Subject: Outdoor carrier robot for our tree nurseries

Hello,

I run the automation team of a group of tree nurseries. We need a four-wheel outdoor robot platform that hauls trays and tools between the rows, first by radio control and later under our own driving software. We will build and maintain 30 a year in our own workshop, with hand tools and spares that we can reorder.

It has to carry 91 kg laid across its top, at least 1.1 m/s on the flat, and climb our 10 degree ramps fully loaded. It must turn on the spot between rows. Loads and sensors change weekly, so we want to fix them anywhere on top without drilling. A shift is two hours of driving at 300 W on average. Our charging bays are made for 25.6 V packs and give 29 V at 4 A; a night is 12 hours.

Gates limit the width to 750 mm and the trailer limits the length to 1,050 mm. People load it by hand, so the load should rest no higher than 650 mm. The workshop hoist takes 95 kg. Stones and hose ramps up to 75 mm high must pass underneath.

It works in rain, mud and dust, from 0 to 35 °C. If the radio link drops, or somebody presses a stop on the transmitter or on the robot, it must halt within 1 m and stay put on the ramp, loaded. We must also be able to push a dead one. People should see it from every side at dusk.

Please leave room inside for a small computer and a wireless router, and give us feedback from each wheel.

Parts and labour should come to about €9,500 a robot, with no large payment before the first batch.

Regards,
Head of Automation

---

**Turning on the spot**

I start from the loaded mass. My budget for the robot is 73 kg, but the pieces add up to an estimated 87 kg, so I work the loads with 87 + 91 = 178 kg. That puts 437 N on an average wheel, and 873 N on each of two when the robot rocks onto a diagonal.

Steered wheels would need links, and room to swing inside a 750 mm gate. I steer by driving the two sides at different speeds, with no springs. The price is scrubbing. At a friction of 0.6, a pivot asks 0.6 × 437 N × (213/267) × 0.165 m = 34.5 N m of each wheel, and about 37 with rolling resistance. The ratio in brackets is half the wheelbase over half the track, so I keep the wheelbase short: 425 mm against a track of 534 mm. A square layout would ask about 45.

The ramp is milder. Slope and rolling resistance (3%) pull with 303 + 52 = 355 N, which is 14.6 N m a wheel on 330 mm tyres.

The price aim points to wheelchair gearmotors, which come in volume with worm gearing and a freewheel lever. Each gives 20 N m rated at 75 rpm, and 50 peak at lower speed. Two motors, one a side, would face 73 N m in a pivot, so I use four. Without springs, one wheel will often hang in the air and waste its motor. An 08B chain therefore ties the two wheels of each side together, and both motors drive whichever wheel grips. At 50 N m the chain pulls 50/0.063 = 800 N.

The wheel sits directly on the gearmotor's 25 mm shaft. On two wheels and skidding, 873 N at 82 mm plus 524 N at 165 mm bend the shaft with 158 N m where its keyway starts. On about 1,250 mm³ that is 126 MPa. The keyway's notch about doubles it, against a fatigue limit of some 400 for tempered 42CrMo4. The outer bearing, a 6006, takes 3.7 kN against a static rating of 8.3.

**Where four motors fit**

From axle to cap, motor, brake and encoder measure 292 mm. Lying lengthwise and facing each other, two would need 584 mm between axles 425 mm apart. Pointing outward, they would pass the tub's end wall by 80 mm. So they stand upright in the corners, and the middle stays free for batteries.

The tub is welded from 3.2 mm mild steel, laser cut and folded. A 5 mm plate backs each gearbox. Windows lighten floor and sides; an aluminium belly plate and ABS wheel liners close them, bedded on sealant. A strut close to each axle holds the tub's sides apart against the wheels' overhang.

Each gearbox slides in slots, 1.5 mm inward and 6.5 outward, pushed by a jack screw. The outward travel of two gives 13 mm a side, which takes up two links' length of wear. With the wheel off, a long key reaches the gearbox bolts through scallops in the hub and windows in the sprocket.

**A cover without a mould**

A moulded body would look smoother, but its tool is the early payment that the customer refuses, spread over 30 robots a year. I fold the shell from flat 3.2 mm 5052 aluminium, with 45 degree facets and shoulders, and TIG weld the corners. It lifts off as one piece. Steel would make it nearly three times as heavy, against a 95 kg hoist.

**91 kg over a lid that opens**

Loads that change weekly call for T-slot bars: two rails on the lid and two crossbars over them. Their slots alone would leave nothing to fix to between them, so a 5 mm aluminium plate spans the crossbars, with 63 M6 nuts pressed in on a 50 mm grid. The payload must not rest on the shell alone. It passes from the rails through the lid and 1 mm metal pads into the shell's top frame. Along the middle, two folded aluminium supports, bolted to the tub's sides, hold that frame up; near the rails' ends the shell itself carries a share. The pads also stop the lid's bolts from crushing the gasket.

With all 91 kg at its middle, the plate bends with 893 × 0.453 / 4 = 101 N m. On the 1,190 mm³ left between its nuts that is 85 MPa, about half the sheet's yield, and it sags some 7 mm.

Each crossbar takes 458 N, half of payload and plate, at mid-span between rails 310 mm apart, so 36 N m. At 170 MPa that needs 210 mm³ of section modulus, and a 38.1 mm profile has well over ten times that. The crossbars' middle lies 66 mm behind the robot's, largely because the nose slopes, so a rear wheel carries about 510 N. The bought wheels are rated for 130 kg.

**Power, and taking it away**

The shift needs 600 Wh. Lead-acid blocks in the U1 case hold about 35 Ah, of which I would use half: 420 Wh. Two lithium iron phosphate blocks of 12.8 V and 42 Ah give 1,075 Wh at the bays' 25.6 V.

Current runs through a 125 A fuse on the battery post, a 100 A breaker on the tail and a contactor to a controller with 60 A for each side. Main cables are 16 mm², motor leads 4 mm². The electrics hang on two upright aluminium decks, ahead of and behind the batteries, and cables run between them in two tied lanes along the sides. Computer and router sit on the front deck, and each motor has an encoder.

A worm of this ratio runs backward under load, so it doesn't hold the ramp. Each motor has a spring-applied brake of 0.5 N m. With an estimated 42% efficiency backward, the loaded ramp asks 12.5 N m / 40 × 0.42 = 0.13 N m. One stop output holds contactor and brakes. Each flank has a latching stop button with a 40 mm head, and the two lie in series in that output's feed, so either breaks it. The transmitter's stop, a lost link, a hung processor or the breaker's trip button drops it too.

At rated torque the drives shed an estimated 740 W. Two fans draw air through filter mats in the front wheel wells and push it out at the rear.

**Building and servicing it**

The tub is welded and coated first. Bumpers, gearmotors, supports, liners, sprockets and chains follow. The decks are fitted out on the bench and lowered in, then the shell goes on, then belly plate, hubs, chain guards, chain covers and wheels. The batteries go in through the lid's opening, with the minus lead connected last, and the lid with its rack closes the robot.

For service, ten bolts free the lid with its rack. That is my main compromise: the batteries and the freewheel levers lie under it, so a dead robot must be unloaded and opened before it can be pushed. I have yet to ask the customer whether that will do; if not, the levers need pulls that reach outside.

**Against the email**

- Payload, 91 kg: met by calculation for load plate, crossbars, shafts, bearings and wheels; supports, shell and lid to be load-tested.
- Speed: met, 1.3 m/s forward.
- Ramp: met, 14.6 of 20 N m. Starting at 1 m/s² asks 22 for a moment. I limit the ramp-up there, because above an estimated 30 N m the loaded nose lifts. That is with the load at the plate's middle. Over the rear crossbar it would move the common centre of mass back by 227 × 91/178 = 116 mm and tip the robot on the ramp; the rearmost safe place must be worked out and marked.
- Turning on the spot: met for some seconds at a time; 37 N m is over the rated torque and under the peak.
- Fixing loads without drilling: met, with M6 screws from above, anywhere on the load plate's 50 mm grid between the crossbars. The open slots of rails and crossbars take straps and brackets beside it.
- Two hours at 300 W: met, 1,075/300 = 3.6 h.
- Charging overnight: met, 42 Ah / 4 A = 10.5 h, through a port on the tail.
- Width and length: met, 673 mm over the tyres' rubber whiskers and 927 mm over the bumpers.
- Load height: met, 587 mm on the load plate and 592 over its four bolt heads.
- Mass: 87 kg estimated, over my own budget but under 95; to be weighed.
- Passing 75 mm: not yet shown. The chain covers are the lowest point, 83 mm up. Tyres kept at 2 bar give roughly π × 0.2 × √(124 × 330) = 127 N/mm, so 510 N flatten them by 4 mm and leave 79, and 873 N leave 76; to be measured under load. If that falls short, the tyres need more pressure, within their maker's limit, as the covers can rise by only 2 mm before the sagging chain touches them. Driving up a kerb is another matter: loaded, I would keep it under 80 mm.
- Stopping within 1 m: estimated at 0.3 m, and 0.4 downhill; to be tested. A lost link adds the receiver's delay, which must stay under 0.6 / 1.3 = 0.46 s by its data sheet. Holding on the ramp: met. Reversing down it, though, brakes good for 0.5 × 40 / 0.42 = 48 N m a wheel can tip the loaded robot, whose nose lifts above 30. So the controller is set to cap backing at 0.3 m/s: that motion can raise the robot's centre of mass by 0.3² / (2 × 9.81) = 0.005 m at most, and going over takes about 0.012 by the same estimate.
- A stop on the robot: met, by a large stop button on each flank. The breaker's small trip button on the tail stops it too, but alone it would be hard to hit.
- Pushing a dead one: only with load and lid off, so open until the customer answers.
- Rain, mud and dust: to be tested. Bare between the wheels, the chains' lower runs could catch a hand, so a trough of 2 mm aluminium closes each from below, with holes for water. Of the 96 − 83 = 13 mm from the chain to the trough's underside, sag takes about 9 (2% of 425 mm) and the sheet 2; whether mud packs into the other 2 must be tried. The chains still need cleaning and oil, and for that wheels and covers come off.
- 0 to 35 °C: to be tested; I expect the inside some 22 K warmer. At 57 °C such batteries are near their usual limit of 60, and most refuse charge above 45 or below 0, so both ends must be checked with their maker.
- Seen from every side: met, with three strobes on each flank, one at each end and a light bar ahead.
- Computer, router and wheel feedback: met.
- Building and repair with hand tools: met for all that is bolted. Tub and shell must come welded and coated, and the sheet pieces with their nuts pressed in. Spares can be reordered: most are stock types, the sprockets are reworked by their supplier, and hubs, power boards and sheet pieces are made to drawing.
- €9,500: not costed; parts and labour must be added up before release. Wheelchair gearmotors, stock profile and folded sheet without moulds serve it.

The stop must be tried on the ramp, loaded, before release.

design.py (build123d, millimetres) builds the pieces and their assembly, and ends with product, the parts list, where each made piece names the folder of its shop programs. Its other words: bodies: what moves as one, the first standing still; joins: how the copies of a body hold; joints: a tree, each at 0 in the pose drawn; holds_by: the pair that keeps a setting, or hand, or load; couples: gears, screws, belts and cables; rolls: how it runs on the floor; cables: drawn only; order: each copy with the way it comes from, and how far; show: about six seconds of the product at work; along: threaded on before the wire is fixed; carries: the load of its use; yearly: how many are made in a year; spec: the ratings, loads, sizes and flows of such a product; drives: what moves each axis; tools: tool points with their payload; unit: two parts of one bought reducer or screw. Part 1 of 4:

FILE: design.py
"""Four-wheel skid-steer outdoor platform. The nose points to -y, +x is the robot's left."""

import math

from build123d import *


# ---------------------------------------------------------------- sizes

SHEET, THIN = 3.2, 2  # chassis and shell; deck, strap and lamp brackets
BEND_R, THIN_BEND_R, HOT_BEND_R = 4, 2, 4  # inside radii
EDGE_BREAK = 0.4  # at 45 degrees, on the cut edges that a hand meets
CLEAR = {3: 3.4, 4: 4.5, 5: 5.5, 6: 6.6, 8: 9}  # ISO 273 medium holes
PITCH = {3: 0.5, 4: 0.7, 5: 0.8, 6: 1, 8: 1.25}
CLINCH = {3: (4.2, 6.3, 1.5), 4: (5.4, 7.9, 2), 5: (6.4, 8.7, 2), 6: (8.7, 11, 4)}  # self-clinching nuts: hole, body, height

# Wheels: 13 x 5.00-6 bar tyres on pressed rims
TYRE_D, TYRE_W, CARCASS_D, BEAD_D = 330, 124, 306, 152.4
LUGS, WHISKER_D, WHISKER_L = 14, 1.4, 7.5  # bars on each half of the tread; vent spews of the mould
AXLE_Z, TRACK = TYRE_D / 2, 534
RIM_D, RIM_W, RIM_SHEET, RIM_BORE = 176, 82, 1.5, 36
VALVE_D, VALVE_R, VALVE_Z = 8, 58, 13
STUDS, STUD_D, STUD_PCD = 5, 8, 100

# Chain 08B-1, which ties the two wheels of a side together
CHAIN_PITCH, CHAIN_LINKS, TEETH = 12.7, 98, 31
ROLLER_D, PIN_D, PLATE_H, PLATE_WAIST = 8.51, 4.45, 11.8, 9.4
CHAIN_INSIDE, CHAIN_INNER, CHAIN_PLATE, CHAIN_W = 7.75, 11.3, 1.55, 17
CHAIN_X = 180.5
CHAIN_R = CHAIN_PITCH / 2 / math.sin(math.pi / TEETH)
WHEELBASE = (CHAIN_LINKS - TEETH) / 2 * CHAIN_PITCH
TOOTH_W, SPROCKET_HUB, SPROCKET_L = 7.2, 45, 28
SPROCKET_WINDOW, SET_SCREW_Z, SET_SCREW_L = (39.5, 22, 26), 18, 6  # radius, degrees and width of a window
SKID_W, SKID = 34, [(-60, 93), (38, 93), (80, 135)]  # its upper face under a sprocket: outward from the axle, and height

# Tub
TUB_HALF, TUB_TOP = 160, 215  # over the sides
FLOOR_Z, FLOOR_END, RAMP_TOP = 120, 280, 145
END_FLANGE_Y = 386
WINDOW_R, RIB = 12, 18  # windows lighten the tub; belly plate and wheel liners close them
BATTERY_WINDOW = (0, 64, 176, 104)  # x, y, width, length
FLOOR_WINDOWS = [BATTERY_WINDOW, (123.5, 64, 31, 104), (0, 175.5, 278, 59), (0, 244, 278, 46)]  # mirrored both ways
RAMP_WINDOW = (73, 71, 132, 118)  # the same, up the ramp; the ledge bolts are reached through it
SIDE_WINDOWS = [(56, 94, 56), (345, 94, 44)]  # in each half: y, length, height
TUB_IN, FLOOR_IN = TUB_HALF - SHEET, FLOOR_Z + SHEET
PLATE_L, PLATE_W, PLATE_T = 108, 86, 5  # motor plates
SLACKEN, TAKE_UP = 1.5, 6.5
SLOT_TRAVEL, SLOT_Y = SLACKEN + TAKE_UP, WHEELBASE / 2 + (TAKE_UP - SLACKEN) / 2
JACK_X, JACK_L = 140, 50  # a screw in the cross member pushes each gearbox along its slots
MEMBER_Y, MEMBER_H, MEMBER_W, MEMBER_LIP, STRAP_BOLT_Y = 134, 42, 33, 19, 156
MEMBER_SLOT, MEMBER_SLOT_PITCH = (52, 20), 64
STOP_L, STOP_H, STOP_GAP = 90, 20, 1.5
STRUT_W, STRUT_Y = 16, 189  # over each axle a strut holds the sides' tops apart against the wheels' overhang
FLANGE_NOTCH = (190, 24)

# Belly plate, wheel liners and chain guards. Plate and liners are bedded on polyurethane sealant; the belly drains
TRIM, TRIM_HOLE, TRIM_GAP = 2, 7.5, 2  # liners and guards are plastic; the wide holes let it grow with heat
ROOF_Z, LEG_BOLT_RELIEF = 360, 18
EDGE_GAP, EDGE_SEAL, EDGE_GRIP, EDGE_WALL = 4.5, 6, 8, 3  # liner to shell; the seal's free height, and its slit
LINER_SCREWS = [(0, 206), *[(e * y, z) for e in (1, -1) for y, z in ((330, 143), (405, 158), (405, 206))]]
GUARD_PILLARS, PILLAR_L = [(e * y, z) for e in (1, -1) for y, z in ((120, 132), (292, 206))], 30
GUARD_HALF, GUARD_LOW, GUARD_TOP, GUARD_WAIST, GUARD_CORNER, GUARD_NOTCH = 302, 95, 242, (127, 118), 52, (96, 31)
COVER_HALF, COVER_LOW, COVER_LIP, COVER_TOP = 150, 83, 118, 142  # chain covers: half length, underside, and the tops of inner lip and outer flange
BELLY_END, BELLY_GAP, BELLY_HOLE, BELLY_SCREW_X, BELLY_SCREW_Y, BELLY_SCREW_UP = 418, 0.5, 6, 148, (90, 258), 125
DRAIN_D, DRAINS, BELLY_PLUG = 6, (124, 100), (16, 21)  # hole and flange of a blind grommet

# Cooling: two fans draw air from the front wheel wells, past motors and decks, to the rear ones
FAN, FAN_T, FAN_FLANGE, FAN_BORE, FAN_HUB, FAN_SCREWS, FAN_HOLE = 92, 25, 4, 88.2, 37, 82.5, 4.3  # 92 x 25 frame
VENT_Y, VENT_Z, VENT_FLANGE, VENT_H, LOUVRES = 362, 290, 3, 11, 8

# Aerials: they hang outside the metal, ahead of and behind the tyres. Router and receiver each have two, at opposite corners
AERIAL_Y, AERIAL_Z, AERIAL_L, AERIAL_STEM = 376, 180, 48, 10
AERIAL_FOOT, AERIAL_STUD, AERIAL_PITCH, AERIAL_HOLE, AERIAL_NUT = 18, 12, 1, 12.5, (17, 4)  # hole and nut pass the lead's SMA plug, 9.2 over its corners

# Gearmotor: 24 V 250 W wheelchair type, worm 40:1
RATIO, RPM, RATED, PEAK = 40, 75, 20, 50
WORM_OFFSET, WORM_DEPTH = 42, 48  # the worm's axis from the axle and from the mounting face
GEAR_BOLTS, GEAR_BOSS, GEAR_THREAD, PILOT_D, PILOT_H = (72, 44), 18, 20, 50, 8
MOTOR_SEAT, MOTOR_D, CAN_L, BELL_L = 72, 88, 140, 32
TIE_BOLTS, TIE_L, TIE_THREAD = [(25, 25), (-25, -25)], 180, 9  # two M5 bolts draw bell and can onto the gear case
SHAFT_D, SHAFT_FILLET, SHAFT_END_X, SHAFT_THREAD = 25, 1, 245, 24
KEY_W, KEY_H, KEY_L, KEY_X, KEY_SINK, KEYWAY_TOP = 8, 7, 56, 213, 4, 15.8  # DIN 6885 A
LEVER_DEPTH, LEVER_L, LEVER_LEAN, LEVER_THROW = 94, 110, 20, 40  # the freewheel lever, on the case's back
LEAD_Z, LEAD_PITCH = 16, 10  # the leads leave the brush bell
BRAKE_D, BRAKE_H, BRAKE_PCD, BRAKE_FLANGE, BRAKE_DISC, BRAKE_AIR, BRAKE_LEAD_Z = 46, 28, 40, 3, (30, 4), 0.25, 15
TAIL_D, TAIL_FLAT = 6, 2.5  # the armature's tail, with a flat for the brake's disc
ENCODER_H, ENCODER_SCREWS, ENCODER_EAR = 14, 40, 2
CAP_H, CAP_WALL, CAP_SCREWS, CAP_BOSS, CAP_NOTCH, CAP_VENT = 48, 2.4, 70, 11, (9, 40), (8, 32)

# Hub
HUB_D, HUB_FLANGE_D, HUB_FLANGE_T, HUB_ROOT_R, HUB_SCALLOP_R = 44, 124, 10, 5, 26
HUB_PILOT_H, HUB_RECESS_D, LEAD_IN = 6, 33, 0.5
HUB_WASHER = (8.4, 30, 4)
HUB_PILOT_D = RIM_BORE - 0.2  # the rim slips over it
SPROCKET_X, SPROCKET_CHAMFER = CHAIN_X - TOOTH_W / 2, 1.2 * SHAFT_FILLET
HUB_X = SPROCKET_X + SPROCKET_L
HUB_FACE = TRACK / 2 - RIM_SHEET - HUB_X  # the rim's seat, from the hub's inner end
HUB_FLOOR = SHAFT_END_X + 2 - HUB_X  # the washer's seat stands clear of the shaft's end

# Shell
SHELL_HALF, SHELL_END, FACET = 328, 431, 102
SHELL_LOW, TONGUE_Z, CREASE_Z, SHELL_TOP = 196, 227, 376, 502
TAIL_TOP_Z, TAIL_TOP_Y = CREASE_Z + FACET, 402
ARCH_R, ARCH_Z = 182, 158
SEAM = 0.05  # root gap of the welds; the shell's corners stay open grooves, which the beads fill
OPENING = (330, 634, 12)  # in the top frame: width, length, corner
LEDGE_BOLT, LEDGE_NOTCH = (112, 398), (130, 411)  # the notches pass the fans

# Lid and rack
LID_W, LID_L, LID_Y, LID_R = 402, 706, 49, 6
LID_BOLT_X, LID_BOLT_PITCH = 186.5, 227
GASKET_T, LID_PAD = 1.5, (25, 13, 1)  # the foam is squeezed to the pads, which bear bolts and payload
LID_Z = SHELL_TOP + LID_PAD[2]
LID_TOP = LID_Z + SHEET
PROFILE, SLOT, LIP, SLOT_DEEP, PROFILE_BORE, PROFILE_R = 38.1, 8.1, 4.5, 12.2, 6.6, 3  # 15 series T-slot
END_CAP_T = 4
RAIL_L, RAIL_X, RAIL_BOLT_Y, RAIL_HOLE = 692, 155, 300, 7
BONDED_SEAL = (6.7, 11, 1)  # under the rails' bolts
CROSSBAR_L, CROSSBAR_Y = 346, (-160, 293)
LENGTH, BUMPER_L, BUMPER_Z, BUMPER_BOLT_X = 927, 550, 168, 120
TUB_END = LENGTH / 2 - PROFILE
RAIL_Z, CROSSBAR_Z = LID_TOP + PROFILE / 2, LID_TOP + 1.5 * PROFILE
LOAD_PLATE_T, LOAD_GRID = 5, (50, 50, 7, 9)  # the plate spans the crossbars; pitches and numbers of its M6 nuts, which lie between them
PAYLOAD = 91  # kg, laid across both crossbars

# Rack supports
LEG_Y, LEG_W, LEG_FOOT_Z, LEG_BOLT_Z = 128, 36, 169, (181, 202)
LEG_PLAY = 3  # the supports are set up against the shell's top frame
BEAM_HALF, BEAM_Z, BEAM_REACH, HAUNCH = 180, 462, 198, 20

# Lamps and fittings on the shell
STROBE_L, STROBE_W, STROBE_T, STROBE_SCREWS, STROBE_PITCH = 110, 41, 5, 99, 274
STROBE_DOWN, TAIL_STROBE_Z = 24, 454  # down the slope from the top edge; height on the tail
LENS_L, LENS_W, LENS_H, LED_PITCH = 88, 36, 7, (12.2, 13)
LENS_SCREWS, LENS_FLUTES = (62, 30), 16
STROBE_HOLE, STROBE_STUB, HARNESS_OFF = 8, 14, 7
BAR_L, BAR_H, BAR_FRONT, BAR_CAP, BAR_LED_PITCH = 170, 27, 15, 8, 25.4
BAR_UP, BAR_OFF, BAR_TILT, BAR_LEAD_X = 86, 26, 5, 28  # up the slope from the crease; off the slope; aimed above level
BRACKET_W, BRACKET_BOLT = 20, 17
BREAKER_X, FITTING_Z, BREAKER_BOLTS, BREAKER_T = -191, 432, 62, 11
BREAKER_CUT, BREAKER_BACK, BREAKER_STUDS = (36, 38), 10, 19
HALT_UP, HALT_D, HALT_HOLE, HALT_BACK, HALT_GROUND = 70, 22, 22.5, 42, (60, 1.5)  # stop buttons: up the slope from the crease, thread, hole, depth, and yellow ground
PORT_X, PORT_D = 186, 37
PORT_HOLE, PORT_BACK = 29, 36
LAMP_GROMMET, DECK_GROMMET = (12, 3.5, 16), (20, 15, 25)  # hole, bore, flange

# Batteries, U1 case
BATTERY = (196, 131, 168)
POST_X, POST_Y, POST_H = 72, 45, 6
FUSE_SPAN, FUSE_CUBE = 36, (18, 18, 11)  # the main fuse stands ahead of the plus post, well clear of the metal strap
FEED_X, FEED_TURN = -36, 45  # the cable to the breaker; its lug points back and inward from the fuse
MAT_T, PAD_T, PAD_GAP = 3, 10, 6.3
STRAP_W, STRAP_RIB_L, STRAP_RIB_H, PAD_L = 40, 236, 13, 190
BATTERY_Y, BATTERY_Z = (BATTERY[1] + 0.5) / 2, FLOOR_IN + MAT_T
BATTERY_TOP = BATTERY_Z + BATTERY[2]

# Two upright decks carry the electrics, ahead of and behind the batteries, which lift out between them
DECK_Y, DECK_TOP, DECK_EDGE, DECK_FOOT, DECK_TAB = 200, 485, 148, 25, (52, 30)
DECK_BOLT, DECK_SCREW_X = (160, 470), 139  # into the rack supports, and into the axle struts
DECK_HALF = TUB_IN - SHEET
FRONT, REAR = -1, 1
FOOT_T, STUD_SEAT, STUD_BAR, STUD_L, STUD_SPAN = 4, 20, 3, 11, 50  # feet and M6 studs of the units on the decks
UNITS = {  # deck, middle as seen from the batteries, turn, and the M4 holes from there
    "controller": (REAR, (0, 412), 180, [(x, y) for x in (-49, 49) for y in (-44, 44)]),
    "contactor": (REAR, (-85, 275), -90, [(-24, -14), (24, 14)]),
    "bus": (REAR, (75, 300), 0, [(19, -20), (19, 20)]),
    "shunt": (REAR, (98, 371), 0, [(-28, 0), (28, 0)]),
    "charge fuse": (REAR, (-115, 372), 0, [(12, 0)]),
    "board fuse": (REAR, (-80, 372), 0, [(12, 0)]),
    "computer": (FRONT, (-75, 286), 0, [(x, y) for x in (-44, 44) for y in (-56, 56)]),
    "router": (FRONT, (85, 280), 0, [(-18, -48), (-18, 48)]),
    "receiver": (FRONT, (-100, 468), 90, []),
    "board": (FRONT, (0, 408), 0, []),
}
DECK_WINDOWS = {REAR: [(0, 412, 76, 66), (-100, 436, 70, 50), (100, 436, 70, 50)], FRONT: [(0, 408, 56, 96), (-75, 286, 64, 76), (-98, 397, 70, 90), (98, 397, 70, 90)]}  # the cooling air passes through
BOARD, BOARD_CORNER, STANDOFF_L = (110, 140, 1.6), 3, 12
BOARD_HOLE, BOARD_HOLES = 3.2, [(x, y) for x in (-38, 38) for y in (-55, 0, 55)]
BOARD_SOCKETS = {name: (side * 48, y) for side, column in (  # along its left and right edge, as seen from the batteries
    (-1, {"receiver": 56, "left front brake": 42, "left rear brake": 30, "controller": 14, "left stop": 1, "left strobes": -12, "light bar": -23, "left fan": -34, "computer": -45}),
    (1, {"right front brake": 42, "right rear brake": 30, "supply": 14, "contactor": -1, "right strobes": -12, "right stop": -23, "right fan": -34, "router": -45})) for name, y in column.items()}
LANE_X, LANE_Z, LANE_SPAN = 172, 422.5, 43  # cables pass from end to end outside the supports' legs, one over the other
PLUG, PLUG_IN, GRIP = (9, 6, 12), 5, 0.06  # GRIP: the barbs and ribs of plugs and caps that are pushed in, as a plain oversize
LUG_PALM, LUG_REACH, LUG_AXIS = 2, 26, 4.5
RING_PALM, RING_REACH, RING_AXIS, PRECHARGE_X = 0.75, 21, 1.65, 28
BOOT_R, BOOT_H, BOOT_WALL, BOOT_BORE = 9.2, 13.5, 1.7, 13.8  # the bore is 3% under the flange that it grips
MAIN_D, MOTOR_WIRE_D, WIRE_D, LAMP_WIRE_D = 8, 4.4, 3, 3.5  # 16, 4 and 1.5 mm2, or a signal cable; two-core lamp cable

UP = (Align.CENTER, Align.CENTER, Align.MIN)
DOWN = (Align.CENTER, Align.CENTER, Align.MAX)
CUT = Mode.SUBTRACT
X, Y, Z = Vector(1, 0, 0), Vector(0, 1, 0), Vector(0, 0, 1)
BOTH = (1, -1)
LID_BOLT_END = 1.5 * LID_BOLT_PITCH
SUPPORT_BOLTS = [(s * LID_BOLT_X, e * LID_BOLT_PITCH / 2) for s in BOTH for e in BOTH]
FRAME_BOLTS = [(s * LID_BOLT_X, e * LID_BOLT_END) for s in (1, 0, -1) for e in BOTH]
RAIL_BOLTS = [(s * RAIL_X, e * RAIL_BOLT_Y) for s in BOTH for e in BOTH]
RAIL_HOLES = [y - LID_Y for y in CROSSBAR_Y]
CROSSBAR_BOLTS = [(s * RAIL_X, y) for y in RAIL_HOLES for s in BOTH]
LOAD_AT = Pos(0, sum(CROSSBAR_Y) / 2, CROSSBAR_Z + PROFILE / 2)
LID_PADS = [Location((x, y), 90 - math.copysign(90, x) if x else math.copysign(90, y)) for x, y in SUPPORT_BOLTS + FRAME_BOLTS]  # x points outward
RAMPS = [Plane((0, e * FLOOR_END, FLOOR_Z), X * e, (0, e * (FLOOR_Z - RAMP_TOP), TUB_END - FLOOR_END)) for e in BOTH]
BELLY_FIXINGS = [*[Pos(s * BELLY_SCREW_X, e * y, FLOOR_Z) for y in BELLY_SCREW_Y for s in BOTH for e in BOTH],
                 *[ramp.location * Pos(k * BELLY_SCREW_X, BELLY_SCREW_UP) for ramp in RAMPS for k in (-1, 0, 1)]]
BELLY_PLUGS = [ramp.location * Pos(s * LEDGE_BOLT[0], (LEDGE_BOLT[1] - FLOOR_END) / ramp.z_dir.Z, -SHEET) for ramp in RAMPS for s in BOTH]  # under the ledge bolts
JACK_Z = AXLE_Z - GEAR_BOLTS[1] / 2
DECKS = {e: Plane((0, e * DECK_Y, 0), X * e, Y * -e) for e in BOTH}


# ---------------------------------------------------------------- ways of building

def turned(*section):
    """The face of a half section (radius, height), to be revolved about z."""
    return Face(Wire.make_polygon([(r, 0, z) for r, z in section]))


def bent_section(points, t, radius):
    """The section of a bent sheet. The points run along one face, with the metal to their left; a third figure is that corner's inside radius."""
    line = [Vector(*p[:2]) for p in points]
    ways = [(b - a).normalized() for a, b in zip(line, line[1:])]
    faces = []
    for off in (0, t):
        edges, last = [], line[0] + Z.cross(ways[0]) * off
        for point, corner, a, b in zip(points[1:], line[1:], ways, ways[1:]):
            hand, inside = math.copysign(1, a.cross(b).Z), (*point, radius)[2]
            r = inside + t if hand > 0 else inside
            centre = corner - a * r * math.tan(math.radians(a.get_angle(b)) / 2) + Z.cross(a) * hand * r
            arc = [centre - Z.cross(w) * (hand * r - off) for w in (a, (a + b).normalized(), b)]
            edges += [Edge.make_line(last, arc[0]), Edge.make_three_point_arc(*arc)]
            last = arc[2]
        faces.append(edges + [Edge.make_line(last, line[-1] + Z.cross(ways[-1]) * off)])
    near, far = faces
    return Face(Wire([*near, Edge.make_line(near[-1] @ 1, far[-1] @ 1), *far, Edge.make_line(far[0] @ 0, near[0] @ 0)]))


def mirrored(half):
    """A run of points from y > 0, completed about the middle."""
    return [(-a, b) for a, b in reversed(half)] + half


def outline_edges(part, *sides):
    """The edges round a flat piece's lower (0) or upper (-1) face."""
    return [edge for side in sides for edge in part.faces().sort_by(Axis.Z)[side].outer_wire().edges()]


def seat(at, out, along=None):
    """The place of a piece whose z points out."""
    return Plane(origin=at, x_dir=along, z_dir=out).location


# ---------------------------------------------------------------- tub

def gearbox_slots():
    """Slots for a gearbox's pilot and four bolts, about the middle of its travel."""
    with BuildSketch() as slots:
        SlotCenterToCenter(SLOT_TRAVEL, PILOT_D + 0.4)
        with GridLocations(*GEAR_BOLTS, 2, 2):
            SlotCenterToCenter(SLOT_TRAVEL, CLEAR[8])
    return slots.sketch


def floor_windows(*windows):
    with BuildSketch() as holes:
        for x, y, width, length in windows:
            with GridLocations(2 * x, 2 * y, 2 if x else 1, 2):
                RectangleRounded(width, length, WINDOW_R)
    return holes.sketch


def make_tub_pan():
    rim = TUB_TOP + SHEET
    with BuildPart() as pan:
        with BuildSketch(Plane.YZ):  # floor, ramps, end walls and the flanges that carry the shell
            add(bent_section(mirrored([(FLOOR_END, FLOOR_Z), (TUB_END, RAMP_TOP), (TUB_END, rim), (END_FLANGE_Y, rim)]), SHEET, BEND_R))
        extrude(amount=TUB_IN, both=True)
        with BuildSketch(Plane.XY.offset(FLOOR_Z)):
            add(floor_windows(*FLOOR_WINDOWS))
        extrude(amount=SHEET, mode=CUT)
        for ramp in RAMPS:
            with BuildSketch(ramp), Locations((0, RAMP_WINDOW[1])), GridLocations(2 * RAMP_WINDOW[0], 0, 2, 1):
                RectangleRounded(*RAMP_WINDOW[2:], WINDOW_R)
            extrude(amount=SHEET, mode=CUT)
        with Locations(*BELLY_FIXINGS):
            Cylinder(CLINCH[5][0] / 2, 3 * SHEET, mode=CUT)
        with Locations((0, 0, TUB_TOP)), GridLocations(2 * LEDGE_BOLT[0], 2 * LEDGE_BOLT[1], 2, 2):
            Cylinder(CLEAR[6] / 2 + 0.5, 4 * SHEET, mode=CUT)  # with play for the two weldments
        with Locations(Plane.XZ), Locations((-BUMPER_BOLT_X, BUMPER_Z), (BUMPER_BOLT_X, BUMPER_Z)):
            Cylinder(CLEAR[8] / 2, LENGTH, mode=CUT)
        with BuildSketch(Plane.XY.offset(TUB_TOP)):
            RectangleRounded(FLANGE_NOTCH[0], 2 * (END_FLANGE_Y + FLANGE_NOTCH[1]), 8)
        extrude(amount=SHEET, mode=CUT)
    return pan.part


def make_tub_side(dressed=True):  # y = 0 is the height of the axles
    (heel, low), (knee, _), (toe, high) = [(WHEELBASE / 2 + y, z - SHEET) for y, z in SKID]
    keel = [(heel - high + low, high), (heel, low), (knee + SHEET, low), (toe + SHEET, high)]
    with BuildPart() as side:
        with BuildSketch(), Locations((0, -AXLE_Z)):
            Polygon(*mirrored([(FLOOR_END, FLOOR_Z), (TUB_END, RAMP_TOP), (TUB_END, TUB_TOP)]), align=None)
            for e in BOTH:  # a keel beside each sprocket carries its skid
                Polygon(*[(e * y, z) for y, z in keel][::e], align=None)
            with Locations((0, AXLE_Z)), GridLocations(2 * SLOT_Y, 0, 2, 1):
                add(gearbox_slots(), mode=CUT)
            for y, length, height in SIDE_WINDOWS:
                with Locations((0, TUB_TOP - RIB - height / 2)), GridLocations(2 * y, 0, 2, 1):
                    RectangleRounded(length, height, WINDOW_R, mode=CUT)
            with Locations(*[(e * LEG_Y, z) for e in BOTH for z in LEG_BOLT_Z]):
                SlotCenterToCenter(LEG_PLAY, CLEAR[6], rotation=90, mode=CUT)
            with Locations(*LINER_SCREWS, *GUARD_PILLARS):
                Circle(CLINCH[5][0] / 2, mode=CUT)
        extrude(amount=SHEET)
        if dressed:
            chamfer(outline_edges(side, 0, -1), EDGE_BREAK)
    return side.part


def make_chain_skid():  # it rides over stones, and closes the chain's nip from below; y = 0 is under the axle
    with BuildPart() as skid:
        with BuildSketch(Plane.YZ):
            add(bent_section(SKID[::-1], SHEET, BEND_R))
        extrude(amount=SKID_W / 2, both=True)
    return skid.part


def make_motor_plate():
    with BuildPart() as plate:
        with BuildSketch():
            RectangleRounded(PLATE_L, PLATE_W, 20)
            add(gearbox_slots(), mode=CUT)
        extrude(amount=PLATE_T)
    return plate.part


def make_cross_member():
    with BuildPart() as member:
        with BuildSketch(Plane.YZ):
            add(bent_section([(MEMBER_W, MEMBER_H), (0, MEMBER_H), (0, 0)], SHEET, BEND_R))
        extrude(amount=TUB_IN - SEAM, both=True)
        with BuildSketch(Plane.XY.offset(MEMBER_H)):  # the flange keeps its width under the strap only
            with Locations((0, MEMBER_LIP)), GridLocations(2 * TUB_IN + STRAP_W + 10, 0, 2, 1):
                RectangleRounded(2 * TUB_IN, MEMBER_W, 8, align=(Align.CENTER, Align.MIN))
            with Locations((0, STRAP_BOLT_Y - MEMBER_Y)):
                Circle(CLINCH[6][0] / 2)
        extrude(amount=-SHEET, mode=CUT)
        with BuildSketch(Plane.XZ):
            with Locations((0, (MEMBER_H - BEND_R) / 2 - 3)), GridLocations(MEMBER_SLOT_PITCH, 0, 4, 1):
                SlotOverall(*MEMBER_SLOT)
            with Locations((0, JACK_Z - FLOOR_IN)), GridLocations(2 * JACK_X, 0, 2, 1):
                Circle(CLINCH[6][0] / 2)
        extrude(amount=-SHEET, mode=CUT)
    return member.part


def make_axle_strut():
    with BuildPart() as strut:
        Box(2 * (TUB_IN - SEAM), STRUT_W, SHEET, align=UP)
        with GridLocations(2 * DECK_SCREW_X, 0, 2, 1):
            Hole(CLINCH[5][0] / 2)
    return strut.part


def make_battery_stop():
    with BuildPart() as stop:
        with BuildSketch():
            Rectangle(STOP_L, STOP_H, align=(Align.CENTER, Align.MIN))
            chamfer(vertices().group_by(Axis.Y)[-1], 6)
        extrude(amount=SHEET)
    return stop.part


def make_rack_support():
    top, outer, inner = SHELL_TOP - SHEET, LEG_Y + LEG_W / 2, LEG_Y - LEG_W / 2
    half = [(inner - HAUNCH, BEAM_Z), (inner, BEAM_Z - HAUNCH), (inner, LEG_FOOT_Z), (outer, LEG_FOOT_Z), (outer, BEAM_Z - HAUNCH), (BEAM_HALF, BEAM_Z), (BEAM_HALF, SHELL_TOP)]
    with BuildPart() as support:
        with BuildSketch(Plane.XZ):  # web, and the flange under the shell's top frame
            add(bent_section([(BEAM_REACH - DECK_HALF, top), (0, top), (0, LEG_FOOT_Z)], SHEET, BEND_R))
        extrude(amount=BEAM_HALF, both=True)
        with BuildSketch(Plane.YZ):  # two legs and a beam
            Polygon(*mirrored(half), align=None)
            with Locations(*[(e * y, z) for e in BOTH for y, z in (*[(LEG_Y, z) for z in LEG_BOLT_Z], DECK_BOLT)]):
                Circle(CLINCH[6][0] / 2, mode=CUT)
        extrude(amount=BEAM_REACH - DECK_HALF, mode=Mode.INTERSECT)
        with Locations(*[(LID_BOLT_X - DECK_HALF, s * LID_Y, top) for s in BOTH]), GridLocations(0, LID_BOLT_PITCH, 1, 2):  # one pair for each side
            Hole(CLINCH[6][0] / 2)
    return support.part


# ---------------------------------------------------------------- liners and guards

def inside_shell(gap):
    """The room inside the shell's upright walls, less a gap."""
    wide, long, corner = SHELL_HALF - SHEET - gap, SHELL_END - SHEET - gap, FACET - (SHEET + gap) * (2 - math.sqrt(2))
    with BuildPart() as room:
        with BuildSketch():
            Rectangle(2 * wide, 2 * long)
            chamfer(vertices(), corner)
            if gap < BEND_R:
                fillet(vertices(), BEND_R - gap)
        extrude(amount=CREASE_Z)
    return room.part


def wheel_well(grow, low):
    """A wall on the tub's left side and a roof over its tyres, thicker by grow on both faces."""
    with BuildPart() as well:
        with BuildSketch(Plane.XZ):
            add(bent_section([(SHELL_HALF, ROOF_Z + grow), (TUB_HALF - grow, ROOF_Z + grow), (TUB_HALF - grow, low)], TRIM + 2 * grow, HOT_BEND_R - grow))
        extrude(amount=SHELL_END, both=True)
    return well.part


def make_wheel_liner():
    with BuildPart() as liner:
        add(wheel_well(0, FLOOR_Z))
        add(inside_shell(EDGE_GAP), mode=Mode.INTERSECT)
        with BuildSketch(Plane.YZ.offset(TUB_HALF)):
            for e in BOTH:
                Polygon((e * FLOOR_END, FLOOR_Z), (e * TUB_END, FLOOR_Z), (e * TUB_END, RAMP_TOP), align=None)
            with Locations((0, AXLE_Z - PLATE_W / 2)), GridLocations(2 * SLOT_Y, 0, 2, 1):  # round motor plates, skids and their welds
                RectangleRounded(PLATE_L + 4 * TRIM_GAP, 2 * (PLATE_W + TRIM_GAP), WINDOW_R)
            with Locations((0, FLOOR_Z)), GridLocations(2 * FLOOR_END, 0, 2, 1):
                RectangleRounded(2 * (WHEELBASE / 2 + SKID[-1][0] + 4 * TRIM_GAP - FLOOR_END), 2 * (SKID[-1][1] + 3 * TRIM_GAP - FLOOR_Z), 6)
            with Locations((0, VENT_Z)), GridLocations(2 * VENT_Y, 0, 2, 1):
                Circle(FAN_BORE / 2)
                with GridLocations(FAN_SCREWS, FAN_SCREWS, 2, 2):
                    Circle(CLEAR[4] / 2)
            with Locations((0, AERIAL_Z)), GridLocations(2 * AERIAL_Y, 0, 2, 1):
                Circle(AERIAL_HOLE / 2)
            with Locations((0, sum(LEG_BOLT_Z) / 2)), GridLocations(2 * LEG_Y, 0, 2, 1):
                SlotCenterToCenter(LEG_BOLT_Z[1] - LEG_BOLT_Z[0], LEG_BOLT_RELIEF, rotation=90)
            with Locations(*LINER_SCREWS):
                Circle(TRIM_HOLE / 2)
            with Locations(*GUARD_PILLARS):
                Circle(CLEAR[5] / 2)
        extrude(amount=TRIM, dir=X, mode=CUT)
    return liner.part


def make_liner_seal():  # it is stuck over the liner's edge, and presses on the shell
    with BuildPart() as seal:
        add(wheel_well(EDGE_WALL, TUB_TOP + 1))
        add(inside_shell(EDGE_GAP - EDGE_SEAL), mode=Mode.INTERSECT)
        add(inside_shell(EDGE_GAP + EDGE_GRIP), mode=CUT)
        add(make_wheel_liner(), mode=CUT)
    return seal.part


def make_belly_plate(dressed=True):
    end_z = FLOOR_Z + (RAMP_TOP - FLOOR_Z) * (BELLY_END - FLOOR_END) / (TUB_END - FLOOR_END)
    with BuildPart() as belly:
        with BuildSketch(Plane.YZ):
            add(bent_section(mirrored([(FLOOR_END, FLOOR_Z), (BELLY_END, end_z)])[::-1], SHEET, BEND_R))
        extrude(amount=TUB_IN - BELLY_GAP, both=True)
        if dressed:  # round its underside
            underside = [edge for face in faces().filter_by(lambda f: f.normal_at().Z < -0.9) for edge in face.edges()]
            chamfer([edge for edge in underside if underside.count(edge) == 1], EDGE_BREAK)
        with Locations(*BELLY_FIXINGS):
            Cylinder(BELLY_HOLE / 2, 3 * SHEET, mode=CUT)
        with Locations(*BELLY_PLUGS):
            Cylinder(BELLY_PLUG[0] / 2, 3 * SHEET, mode=CUT)
        with Locations((0, 0, FLOOR_Z)), GridLocations(2 * DRAINS[0], 2 * DRAINS[1], 2, 2):
            Cylinder(DRAIN_D / 2, 3 * SHEET, mode=CUT)
    return belly.part


GUARD_X = TUB_HALF + TRIM + PILLAR_L


def make_chain_cover():  # a trough under the lower run, held by the guard's screws; water and mud leave by its holes and ends
    outside = GUARD_X + TRIM
    with BuildPart() as cover:
        with BuildSketch(Plane.XZ):
            add(bent_section([(TUB_HALF + TRIM, COVER_LIP), (TUB_HALF + TRIM, COVER_LOW), (outside + THIN, COVER_LOW), (outside + THIN, COVER_TOP)], THIN, THIN_BEND_R))
        extrude(amount=COVER_HALF, both=True)
        fillet(cover.edges().filter_by(Axis.X).group_by(Axis.Z)[-1], 8)
        with BuildSketch(Plane.YZ.offset(outside)), Locations(*GUARD_PILLARS[::2]):
            Circle(CLEAR[5] / 2)
        extrude(amount=THIN, dir=X, mode=CUT)
        with Locations((CHAIN_X, 0, COVER_LOW)), GridLocations(0, 30, 1, 9):
            Cylinder(DRAIN_D / 2, 3 * THIN, mode=CUT)
    return cover.part


def make_chain_guard():  # it covers the upper run and ends above the skids; the chain cover closes the lower run between the wheels
    (waist, waist_z), (notch_w, notch_h) = GUARD_WAIST, GUARD_NOTCH
    with BuildPart() as guard:
        with BuildSketch(Plane.XZ):
            add(bent_section([(GUARD_X + TRIM, GUARD_LOW), (GUARD_X + TRIM, GUARD_TOP), (TUB_HALF + TRIM + 1, GUARD_TOP)], TRIM, HOT_BEND_R))
        extrude(amount=GUARD_HALF, both=True)
        chamfer(guard.edges().filter_by(Axis.X).group_by(Axis.Z)[0], GUARD_CORNER)
        with BuildSketch(Plane.YZ.offset(GUARD_X)):
            Polygon(*mirrored([(waist, waist_z), (waist + waist_z - GUARD_LOW, GUARD_LOW)])[::-1], align=None)
            with Locations((0, AXLE_Z + notch_h)), GridLocations(2 * SLOT_Y, 0, 2, 1):  # the notches bare the gearbox bolts, and let it lift off over the hubs
                RectangleRounded(notch_w, AXLE_Z, 8, align=(Align.CENTER, Align.MAX))
            with Locations(*GUARD_PILLARS):
                Circle(CLEAR[5] / 2)
        extrude(amount=TRIM, dir=X, mode=CUT)
    return guard.part


def make_vent():  # its louvres slope down toward -y
    with BuildPart() as louvres:
        with Locations((0, 0, VENT_H - 4)), GridLocations(0, FAN_BORE / LOUVRES, 1, LOUVRES):
            Box(FAN, 1.2, 10, rotation=(45, 0, 0))
        Cylinder(FAN_BORE / 2 + 1, VENT_H, align=UP, mode=Mode.INTERSECT)
    with BuildPart() as vent:
        with BuildSketch():
            RectangleRounded(FAN + 2, FAN + 2, 5)
        extrude(amount=VENT_FLANGE)
        Cylinder(FAN / 2, VENT_H, align=UP)
        Hole(FAN_BORE / 2)
        add(make_filter_mat(), mode=CUT)
        with GridLocations(FAN_SCREWS, FAN_SCREWS, 2, 2):
            Hole(CLEAR[4] / 2)
        add(louvres.part)
    return vent.part


def make_filter_mat():  # open-cell, so that air passes and spray drains off; it lies between louvres and liner
    with BuildPart() as mat:
        Cylinder(FAN / 2 - 1, VENT_FLANGE, align=UP)
    return mat.part


def make_fan_frame():  # it blows toward -z
    with BuildPart() as frame:
        with BuildSketch(Plane.XY, Plane.XY.offset(FAN_T - FAN_FLANGE)):
            RectangleRounded(FAN, FAN, 4)
        extrude(amount=FAN_FLANGE)
        Cylinder(FAN / 2 - 0.2, FAN_T, align=UP)
        Hole(FAN_BORE / 2)
        Cylinder(FAN_HUB / 2, 3, align=UP)  # the motor's base, on four struts
        with PolarLocations(0, 2, angular_range=180):
            Box(FAN_BORE + 1, 4, 3, align=UP)
        with GridLocations(FAN_SCREWS, FAN_SCREWS, 2, 2):
            Hole(FAN_HOLE / 2)
    return frame.part


def make_fan_rotor():  # flat blades
    low, high = 3.4, FAN_T - 0.5
    with BuildPart() as rotor:
        with Locations((0, 0, (low + high) / 2)):
            with PolarLocations(FAN_HUB / 2 + 10, 7):
                Box(32, 24, 1.4, rotation=(42, 0, 0))
            Cylinder(FAN_BORE / 2 - 1.2, high - low, mode=Mode.INTERSECT)
            Cylinder(FAN_HUB / 2, high - low)
    return rotor.part


def make_aerial():  # its stub points to -y
    with BuildPart() as aerial:
        Cylinder(AERIAL_FOOT / 2, 16, align=UP)
        fillet(aerial.edges().group_by(Axis.Z)[-1], 2)
        with Locations(seat((0, 0, 10), -Y)):
            Cone(4.5, 3.5, AERIAL_L, align=UP)
        Cylinder(AERIAL_STUD / 2, AERIAL_STEM, align=DOWN)  # threaded, with the lead through it
    return aerial.part


def make_aerial_nut():
    with BuildPart() as nut:
        add(hexagon(*AERIAL_NUT))
        Hole(AERIAL_STUD / 2)
    return nut.part


# ---------------------------------------------------------------- shell

def wall(point, out):
    """An outer face of the shell: x lies level, y points up the slope."""
    return Plane(origin=point, x_dir=Z.cross(Vector(out)), z_dir=out)


RISE = SHELL_TOP - CREASE_Z
WALLS = {
    "nose": wall((0, -SHELL_END, 0), -Y),
    "bonnet": wall((0, -SHELL_END, CREASE_Z), Z - Y),
    "tail": wall((0, SHELL_END, 0), Y),
    "tail slope": wall((0, SHELL_END, TAIL_TOP_Z), (0, SHELL_TOP - TAIL_TOP_Z, SHELL_END - TAIL_TOP_Y)),
    "top": Plane.XY.offset(SHELL_TOP),
    **{("skirt", s): wall((s * SHELL_HALF, 0, 0), X * s) for s in BOTH},
    **{("shoulder", s): wall((s * SHELL_HALF, 0, CREASE_Z), X * s + Z) for s in BOTH},
    **{("facet", s, e): wall((s * SHELL_HALF, e * (SHELL_END - FACET), 0), (s, e, 0)) for s in BOTH for e in BOTH},
}


def on_wall(name, across, up):
    return WALLS[name].location * Pos(across, up)


SLOPE_UP = RISE * math.sqrt(2) - STROBE_DOWN
SIDE_STROBES = {s: [on_wall(("shoulder", s), s * (LID_Y + k * STROBE_PITCH), SLOPE_UP) for k in (-1, 0, 1)] for s in BOTH}
NOSE_STROBE, TAIL_STROBE = on_wall("bonnet", 0, SLOPE_UP), on_wall("tail", 0, TAIL_STROBE_Z)
BREAKER_AT, PORT_AT = on_wall("tail", -BREAKER_X, FITTING_Z), on_wall("tail", -PORT_X, FITTING_Z)
HALTS = {s: on_wall(("shoulder", s), s * LID_Y, HALT_UP) for s in BOTH}
BAR_FEET = [on_wall("bonnet", s * (BAR_L / 2 + BRACKET_BOLT), BAR_UP) for s in BOTH]
BAR_LEAD = on_wall("bonnet", BAR_LEAD_X, BAR_UP)


def trimmed(corners, plane):
    """What is left of a convex outline behind a plane."""
    left, height = [], lambda p: (p - plane.origin).dot(plane.z_dir)
    for a, b in zip(corners, corners[1:] + corners[:1]):
        if height(a) < 0:
            left.append(a)
        if (height(a) < 0) != (height(b) < 0):
            left.append(a + (b - a) * (height(a) / (height(a) - height(b))))
    return left


def wall_outline(name, folded):
    """The inside of a wall: it stops at a weld's root gap, or where the bend to a folded neighbour begins."""
    inside = WALLS[name].offset(-SHEET)
    corners = [inside.from_local_coords((a * LENGTH, b * LENGTH)) for a, b in ((-1, -1), (1, -1), (1, 1), (-1, 1))]
    corners = trimmed(corners, Plane((0, 0, SHELL_LOW), z_dir=-Z))
    for other, plane in WALLS.items():
        if other != name:
            short = BEND_R * (1 - plane.z_dir.dot(inside.z_dir)) if other in folded else SEAM
            corners = trimmed(corners, plane.offset(-SHEET - short))
    return corners


def shell_bend(a, b, outlines, dressed):
    """The bend between two walls, as long as the edge that they share."""
    first, second = WALLS[a], WALLS[b]
    axis, depth = first.z_dir.cross(second.z_dir).normalized(), SHEET + BEND_R
    ends = [sorted((p - own.z_dir * BEND_R for p in outlines[name] if abs((p - own.z_dir * BEND_R - other.origin).dot(other.z_dir) + depth) < 1e-4), key=axis.dot)
            for name, own, other in ((a, first, second), (b, second, first))]
    start, end = max(ends[0][0], ends[1][0], key=axis.dot), min(ends[0][-1], ends[1][-1], key=axis.dot)
    section = Face(Wire.make_polygon([p + first.z_dir * r for p, r in ((start, BEND_R), (end, BEND_R), (end, depth), (start, depth))]))
    if dressed:
        section = section.chamfer_2d(EDGE_BREAK, EDGE_BREAK, [v for v in section.vertices() if v.Z < SHELL_LOW + SEAM or abs(first.to_local_coords(Vector(v)).Z) < SEAM])
    return Solid.revolve(section, first.z_dir.get_angle(second.z_dir), Axis(start, axis))


def arch_on_facet(s, e):
    """The wheel arch, carried on from the skirt across a corner facet."""
    plane, start = WALLS["facet", s, e], SHELL_END - FACET - WHEELBASE / 2
    reach = [start - 6, (start + ARCH_R) / 2 + 8, ARCH_R - 2]
    points = [plane.to_local_coords(Vector(s * (SHELL_HALF - d + start), e * (WHEELBASE / 2 + d), ARCH_Z + math.sqrt(ARCH_R ** 2 - d ** 2))) for d in reach]
    a, b, c = [Vector(p.X, p.Y) for p in points]
    return Face(Wire([Edge.make_three_point_arc(a, b, c), Edge.make_line(c, (a.X, c.Y)), Edge.make_line((a.X, c.Y), a)]))


def shell_wall(name, corners, folded, dressed):
    """One wall with its wheel arches. Its cut edges are broken all round outside, and inside along the shell's lower edge; the welds' roots stay square."""
    inside = WALLS[name].offset(-SHEET)

    def at_bend(edge):
        return any(all(abs(WALLS[other].to_local_coords(p - inside.z_dir * (SHEET + BEND_R)).Z + SHEET + BEND_R) < 1e-4 for p in (edge @ 0, edge @ 1)) for other in folded)

    with BuildPart() as plate:
        with BuildSketch(inside):
            Polygon(*[tuple(inside.to_local_coords(p))[:2] for p in corners], align=None)
            if name[0] == "skirt":
                with Locations((0, ARCH_Z)), GridLocations(WHEELBASE, 0, 2, 1):
                    Circle(ARCH_R, mode=CUT)
                Rectangle(WHEELBASE, 2 * TONGUE_Z, mode=CUT)
            if name[0] == "facet":
                add(arch_on_facet(*name[1:]), mode=CUT)
        extrude(amount=SHEET, dir=inside.z_dir)
        if dressed:
            inner, *_, outer = faces().sort_by(Axis(inside.origin, inside.z_dir))
            lower = inner.edges().filter_by(lambda e: e.geom_type == GeomType.CIRCLE or e.center().Z < TONGUE_Z + SEAM)
            chamfer([e for e in outer.edges() if not at_bend(e)] + lower, EDGE_BREAK)
    return plate.part


def shell_panel(base, flanges, dressed):
    """A wall with the walls that are folded from it."""
    folds = {base: flanges, **{name: [base] for name in flanges}}
    outlines = {name: wall_outline(name, folded) for name, folded in folds.items()}
    with BuildPart() as panel:
        for name, folded in folds.items():
            add(shell_wall(name, outlines[name], folded, dressed))
        for name in flanges:
            add(shell_bend(base, name, outlines, dressed))
    return panel.part


def strobe_holes():
    with BuildPart() as holes:
        Cylinder(STROBE_HOLE / 2, 3 * SHEET)
        with GridLocations(STROBE_SCREWS, 0, 2, 1):
            Cylinder(CLINCH[3][0] / 2, 3 * SHEET)
    return holes.part


def side_panel(s, dressed):
    with BuildPart() as side:
        add(shell_panel(("shoulder", s), [("skirt", s)], dressed))
        with Locations(HALTS[s]):
            Cylinder(HALT_HOLE / 2, 3 * SHEET, mode=CUT)
        with Locations(*SIDE_STROBES[s]):
            add(strobe_holes(), mode=CUT)
    return side.part


def make_left_panel(dressed=True):
    return side_panel(1, dressed)


def make_right_panel(dressed=True):
    with BuildPart() as side:
        add(mirror(side_panel(1, dressed), Plane.YZ, mode=Mode.PRIVATE))
    return side.part


def make_nose_panel(dressed=True):
    with BuildPart() as nose:
        add(shell_panel("nose", ["bonnet", ("facet", 1, -1), ("facet", -1, -1)], dressed))
        with Locations(NOSE_STROBE):
            add(strobe_holes(), mode=CUT)
        with Locations(*BAR_FEET):
            Cylinder(CLINCH[6][0] / 2, 3 * SHEET, mode=CUT)
        with Locations(BAR_LEAD):
            Cylinder(LAMP_GROMMET[0] / 2, 3 * SHEET, mode=CUT)
    return nose.part


def make_tail_panel(dressed=True):
    with BuildPart() as tail:
        add(shell_panel("tail", ["tail slope", ("facet", 1, 1), ("facet", -1, 1)], dressed))
        with Locations(TAIL_STROBE):
            add(strobe_holes(), mode=CUT)
        with BuildSketch(Plane(BREAKER_AT)):
            RectangleRounded(*BREAKER_CUT, 4)
            with GridLocations(0, BREAKER_BOLTS, 1, 2):
                Circle(CLINCH[6][0] / 2)
        extrude(amount=-SHEET, mode=CUT)
        with Locations(PORT_AT):
            Cylinder(PORT_HOLE / 2, 3 * SHEET, mode=CUT)
    return tail.part


def make_top_frame(dressed=True):
    with BuildPart() as frame:
        with BuildSketch():
            Polygon(*[(p.X, p.Y - LID_Y) for p in wall_outline("top", [])], align=None)
            RectangleRounded(*OPENING, mode=CUT)
            with Locations(*FRAME_BOLTS):
                Circle(CLINCH[6][0] / 2, mode=CUT)
            with Locations(*SUPPORT_BOLTS):
                Circle(CLEAR[6] / 2, mode=CUT)
        extrude(amount=SHEET, dir=Z)
        if dressed:  # its upper edge, and both of the opening's
            opening = [edge for face in faces().filter_by(Axis.Z) for edge in face.inner_wires().sort_by(SortBy.LENGTH)[-1].edges()]
            chamfer(outline_edges(frame, -1) + opening, EDGE_BREAK)
    return frame.part


def make_shell_ledge():
    deep = SHELL_END - SHEET - END_FLANGE_Y
    with BuildPart() as ledge:
        with BuildSketch():
            Rectangle(2 * LEDGE_NOTCH[0], deep, align=(Align.CENTER, Align.MIN))
            fillet(vertices().group_by(Axis.Y)[0], 6)
            with Locations((0, deep)):
                Rectangle(2 * TUB_IN, SHELL_END - SHEET - LEDGE_NOTCH[1], align=(Align.CENTER, Align.MAX))
            with Locations((0, LEDGE_BOLT[1] - END_FLANGE_Y)), GridLocations(2 * LEDGE_BOLT[0], 0, 2, 1):
                Circle(CLINCH[6][0] / 2, mode=CUT)
        extrude(amount=SHEET)
    return ledge.part


def make_lid(dressed=True):
    with BuildPart() as lid:
        with BuildSketch():
            RectangleRounded(LID_W, LID_L, LID_R)
            with Locations(*FRAME_BOLTS, *SUPPORT_BOLTS, *RAIL_BOLTS):
                Circle(CLEAR[6] / 2, mode=CUT)
        extrude(amount=SHEET)
        if dressed:
            chamfer(outline_edges(lid, 0, -1), EDGE_BREAK)
    return lid.part


def lid_pad_outline():
    """From a lid bolt inward, to under the rail's edge."""
    length, width, _ = LID_PAD
    with BuildSketch() as outline, Locations(((width - length) / 2, 0)):
        SlotOverall(length, width)
    return outline.sketch


def make_lid_pad():
    with BuildPart() as pad:
        with BuildSketch():
            add(lid_pad_outline())
            Circle(CLEAR[6] / 2, mode=CUT)
        extrude(amount=LID_PAD[2])
    return pad.part


def make_lid_gasket():
    with BuildPart() as gasket:
        with BuildSketch():
            RectangleRounded(LID_W - 2, LID_L - 2, LID_R)
            RectangleRounded(*OPENING, mode=CUT)
            with Locations(*LID_PADS):
                add(lid_pad_outline(), mode=CUT)
        extrude(amount=GASKET_T)
    return gasket.part


# ---------------------------------------------------------------- rack and bumpers

def profile_section():
    """38.1 square with four 8.1 slots (15 series), two fine grooves on either side of each."""
    face, floor = PROFILE / 2, PROFILE / 2 - SLOT_DEEP
    slot = [(5.3, floor), (10.2, floor + 4.9), (10.2, face - 2.4), (7, face - 2.4), (7, face - LIP), (SLOT / 2, face - LIP), (SLOT / 2, face - 0.6), (SLOT / 2 + 0.6, face)]
    with BuildSketch() as cut:
        Polygon(*mirrored(slot), align=None)
        with Locations(*[(s * x, face) for s in BOTH for x in (8.5, 13)]):
            Polygon((-0.7, 0), (0, -0.4), (0.7, 0), align=None)
        with Locations((14.5, 14.5)):
            RectangleRounded(5.4, 5.4, 1.5)
    with BuildSketch() as section:
        RectangleRounded(PROFILE, PROFILE, PROFILE_R)
        with PolarLocations(0, 4):
            add(cut.sketch, mode=CUT)
        Circle(PROFILE_BORE / 2, mode=CUT)
    return section.sketch


def profile_bar(length, holes=()):
    with BuildPart() as bar:
        with BuildSketch(Plane.YZ):
            add(profile_section())
        extrude(amount=length / 2, both=True)
        for x in holes:
            with Locations((x, 0)):
                Cylinder(RAIL_HOLE / 2, PROFILE, mode=CUT)
    return bar.part


def make_rack_rail():
    return profile_bar(RAIL_L, RAIL_HOLES)  # the key reaches the crossbars' bolts through the holes


def make_crossbar():
    return profile_bar(CROSSBAR_L)


def make_bumper():
    return profile_bar(BUMPER_L)


def make_load_plate(dressed=True):  # y = 0 is midway between the crossbars
    span = CROSSBAR_Y[1] - CROSSBAR_Y[0]
    with BuildPart() as plate:
        with BuildSketch():
            RectangleRounded(CROSSBAR_L, span + PROFILE, LID_R)
            with GridLocations(*LOAD_GRID):
                Circle(CLINCH[6][0] / 2, mode=CUT)
            with GridLocations(2 * RAIL_X, span, 2, 2):
                Circle(CLEAR[8] / 2, mode=CUT)
        extrude(amount=LOAD_PLATE_T)
        if dressed:
            chamfer(outline_edges(plate, 0, -1), EDGE_BREAK)
    return plate.part


def make_end_cap():
    with BuildPart() as cap:
        with BuildSketch():
            RectangleRounded(PROFILE, PROFILE, PROFILE_R)
        extrude(amount=END_CAP_T)
        fillet(cap.edges().group_by(Axis.Z)[-1], 1.5)
        Cylinder((PROFILE_BORE + GRIP) / 2, 12, align=DOWN)  # stem, pushed into the bore
        chamfer(cap.edges().group_by(Axis.Z)[0], 0.8)
    return cap.part


def make_slot_nut(d):
    with BuildPart() as nut:
        with BuildSketch(Plane.YZ.offset(-8)):
            Polygon(*mirrored([(4.35, -6.4), (6.75, -4), (6.75, 0), (3.9, 0), (3.9, 1.2)]), align=None)
        extrude(amount=22, dir=X)
        with Locations((11.6, 0, LIP - SLOT_DEEP + 1.75)):
            Sphere(1.75)  # sprung ball
        Cylinder(d / 2, 20, mode=CUT)
    return nut.part


# ---------------------------------------------------------------- wheels and chain

def make_hub():
    back, tip = HUB_FACE - HUB_FLANGE_T, HUB_FACE + HUB_PILOT_H
    with BuildPart() as hub:
        with BuildSketch(Plane.XZ):
            Polygon((SHAFT_D / 2, 0), (HUB_D / 2, 0), (HUB_D / 2, back), (HUB_FLANGE_D / 2, back), (HUB_FLANGE_D / 2, HUB_FACE), (HUB_PILOT_D / 2, HUB_FACE),
                    (HUB_PILOT_D / 2, tip), (HUB_RECESS_D / 2, tip), (HUB_RECESS_D / 2, HUB_FLOOR), (SHAFT_D / 2, HUB_FLOOR), align=None)
            fillet(vertices().sort_by_distance((HUB_D / 2, back))[0], HUB_ROOT_R)
            chamfer(vertices().filter_by(lambda v: v.Y < 0.01 or v.Y > tip - 0.01 or v.X > HUB_FLANGE_D / 2 - 0.01), LEAD_IN)
        revolve(axis=Axis.Z)
        Box(KEYWAY_TOP, KEY_W, HUB_FLOOR, align=(Align.MIN, Align.CENTER, Align.MIN), mode=CUT)  # 25 H7 with an 8 keyway to DIN 6885, for the gearmotor's shaft
        with PolarLocations(STUD_PCD / 2, STUDS, 180 / STUDS):
            Cylinder(STUD_D / 2, 2 * tip, mode=CUT)  # M8
        with PolarLocations(HUB_FLANGE_D / 2, STUDS):
            Cylinder(HUB_SCALLOP_R, 2 * tip, mode=CUT)
    return hub.part

def make_rim():
    bead, edge = BEAD_D / 2, RIM_W / 2
    with BuildPart() as half:  # one of the two pressings
        with BuildSketch(Plane.XZ):
            add(bent_section([(RIM_BORE / 2, 0), (bead - 5, 0, 6), (bead - 3.5, 23), (bead, 29), (bead, edge), (RIM_D / 2, edge), (RIM_D / 2, edge + 6)], RIM_SHEET, 2))
        revolve(axis=Axis.Z)
    with BuildPart() as rim:
        add(half.part)
        mirror(about=Plane.XY)
        with PolarLocations(STUD_PCD / 2, STUDS, 180 / STUDS):
            Cylinder(CLEAR[STUD_D] / 2, 4 * RIM_SHEET, mode=CUT)
        with Locations((bead - 5, 0, VALVE_Z)):
            Cylinder(VALVE_D / 2 + 0.5, 12, rotation=(0, 90, 0), mode=CUT)
    return rim.part


def tyre_section(inset, foot):
    """The carcass's outline, less inset; foot is its run from the bead to the sidewall."""
    crown, side = CARCASS_D / 2 - inset, TYRE_W / 2 - inset
    arcs = [foot[-1], (102, side - 4), (119, side), (139 - inset * 0.7, 52 - inset * 0.7), (crown * math.cos(0.21), crown * math.sin(0.21))]
    with BuildSketch() as section:
        with BuildLine() as half:
            Polyline((foot[0][0], 0), *foot)
            if inset:  # inside of the tyre, and the tube
                Polyline(*arcs, (crown, 0))
            else:
                ThreePointArc(*arcs[:3])
                ThreePointArc(*arcs[2:])
            mirror(half.line, Plane.XZ)
            if not inset:
                ThreePointArc(arcs[-1], (crown, 0), (arcs[-1][0], -arcs[-1][1]))
        make_face()
    return section.sketch


def make_tyre():
    bead, edge, side, step = BEAD_D / 2, RIM_W / 2, TYRE_W / 2, 360 / LUGS
    with BuildPart() as lug:  # a bar runs from past the crown back to the shoulder
        root, top = [[(r, u, z) for u, z in ((33 - w, -5), (33 + w, -5), (8 + w, 20), (w - 22, side - 4), (-w - 22, side - 4), (8 - w, 20))] for r, w in ((120, 14), (TYRE_D / 2 + 3, 7.5))]
        flanks = [(root[k - 1], root[k], top[k], top[k - 1]) for k in range(len(root))]
        add(Solid(Shell([Face(Wire.make_polygon(corners)) for corners in (root, top, *flanks)])))
        Sphere(TYRE_D / 2, rotation=(0, 0, 180), mode=Mode.INTERSECT)
        revolve(turned((0, -side), (150, -side), (150, 0), (147, 31), (129, 55), (127, side), (0, side)).rotate(Axis.Z, 180), Axis.Z, mode=CUT)  # its foot lies in the carcass
        with Locations((148, -21, side - 5), (139, -21, side - 5)):
            Cylinder(WHISKER_D / 2, WHISKER_L + 3, align=UP)
        with Locations((108, 12, side - 3), (119, -10, side - 3)):
            Cylinder(WHISKER_D / 2, WHISKER_L + 3, align=UP)
    with BuildPart() as carcass:
        with BuildSketch(Plane.XZ):
            add(tyre_section(0, [(bead + 0.1, edge - 2.5), (bead + 2.5, edge - 0.1), (RIM_D / 2 + 0.5, edge - 0.1), (RIM_D / 2 + 0.5, edge + 6)]))
            add(tyre_section(5, [(bead - 1, edge - 10), (bead + 8, edge - 8), (RIM_D / 2 + 4, edge + 2)]), mode=CUT)
            with Locations((124, side - 0.8), (124, 0.8 - side)):
                RegularPolygon(1.7, 6)  # kerb rib
            with Locations((95, side - 9), (95, 9 - side)):
                RegularPolygon(1.5, 6)  # fitting line, beside the rim
        revolve(axis=Axis.Z)
    halves = lug.part.solids(), lug.part.mirror(Plane.XY).solids()
    with BuildPart() as tyre:
        add(carcass.part.solid().fuse(*[bar.transformed((0, 0, (k + h / 2) * step)) for h in (0, 1) for bar in halves[h] for k in range(LUGS)]))
    return tyre.part


def make_tube():
    bead, edge = BEAD_D / 2, RIM_W / 2
    with BuildPart() as tube:
        with BuildSketch(Plane.XZ):
            add(tyre_section(5.4, [(bead + 0.3, edge - 10.4), (bead + 8, edge - 8.6), (RIM_D / 2 + 4.2, edge + 1.5)]))
            add(tyre_section(6.6, [(bead + 1.5, edge - 11.4), (bead + 8.6, edge - 9.8), (RIM_D / 2 + 5.2, edge + 0.6)]), mode=CUT)
        revolve(axis=Axis.Z)
        with BuildLine(Plane.XZ) as stem:  # bent valve
            FilletPolyline((bead + 1, VALVE_Z), (VALVE_R, VALVE_Z), (VALVE_R, VALVE_Z + 12), radius=7)
        with BuildSketch(Plane((bead + 1, 0, VALVE_Z), z_dir=X)):
            Circle(VALVE_D / 2)
        sweep(path=stem.line)
        with Locations((VALVE_R, 0, VALVE_Z + 12)):
            Cylinder(VALVE_D / 2 + 0.8, 11, align=UP)  # dust cap
    return tube.part


def make_sprocket():  # a stock sprocket, ordered bored, keyed and lightened; a long key reaches the gearbox's bolts through the hub's scallops and its windows
    tips, root, bore, (window_r, span, window_w) = CHAIN_R + 2.7, CHAIN_R - 3.7, SHAFT_D / 2, SPROCKET_WINDOW
    with BuildPart() as sprocket:
        revolve(turned((bore, SPROCKET_CHAMFER), (bore + SPROCKET_CHAMFER, 0), (root, 0), (tips, 1.6), (tips, TOOTH_W - 1.6), (root, TOOTH_W), (SPROCKET_HUB / 2, TOOTH_W),
                       (SPROCKET_HUB / 2, SPROCKET_L), (bore, SPROCKET_L)), Axis.Z)
        with BuildSketch():
            with PolarLocations(CHAIN_R, TEETH):  # a gap lies in line with the keyway
                Circle(0.505 * ROLLER_D)
                Polygon((-1.6, -3.99), (4, -6.2), (4, 6.2), (-1.6, 3.99), align=None)
            with PolarLocations(0, STUDS):
                SlotArc(Edge.make_circle(window_r, start_angle=-span / 2, end_angle=span / 2), window_w)
            Rectangle(KEYWAY_TOP, KEY_W, align=(Align.MIN, Align.CENTER))
        extrude(amount=SPROCKET_L, mode=CUT)
        with Locations((SPROCKET_HUB / 2, 0, SET_SCREW_Z)):
            Cylinder(3, SPROCKET_HUB - SHAFT_D, rotation=(0, 90, 0), mode=CUT)  # M6 set screw on the key
    return sprocket.part


def chain_links():
    """Where each link lies, from the top of the front sprocket rearward."""
    run, pins = WHEELBASE / CHAIN_PITCH, []
    for k in range(CHAIN_LINKS // 2):
        pins.append(Vector(k * CHAIN_PITCH - WHEELBASE / 2, CHAIN_R) if k < run else Vector(WHEELBASE / 2, 0) + Vector(0, CHAIN_R).rotate(Axis.Z, (run - k) * 360 / TEETH))
    pins += [-p for p in pins]
    return [Location((p + q) / 2, (0, 0, math.degrees(math.atan2(q.Y - p.Y, q.X - p.X)))) for p, q in zip(pins, pins[1:] + pins[:1])]


def chain_plate():
    with BuildSketch() as plate:
        SlotCenterToCenter(CHAIN_PITCH, PLATE_H)
        with GridLocations(0, PLATE_WAIST + CHAIN_PITCH, 1, 2):
            Circle(CHAIN_PITCH / 2, mode=CUT)
    return plate.sketch
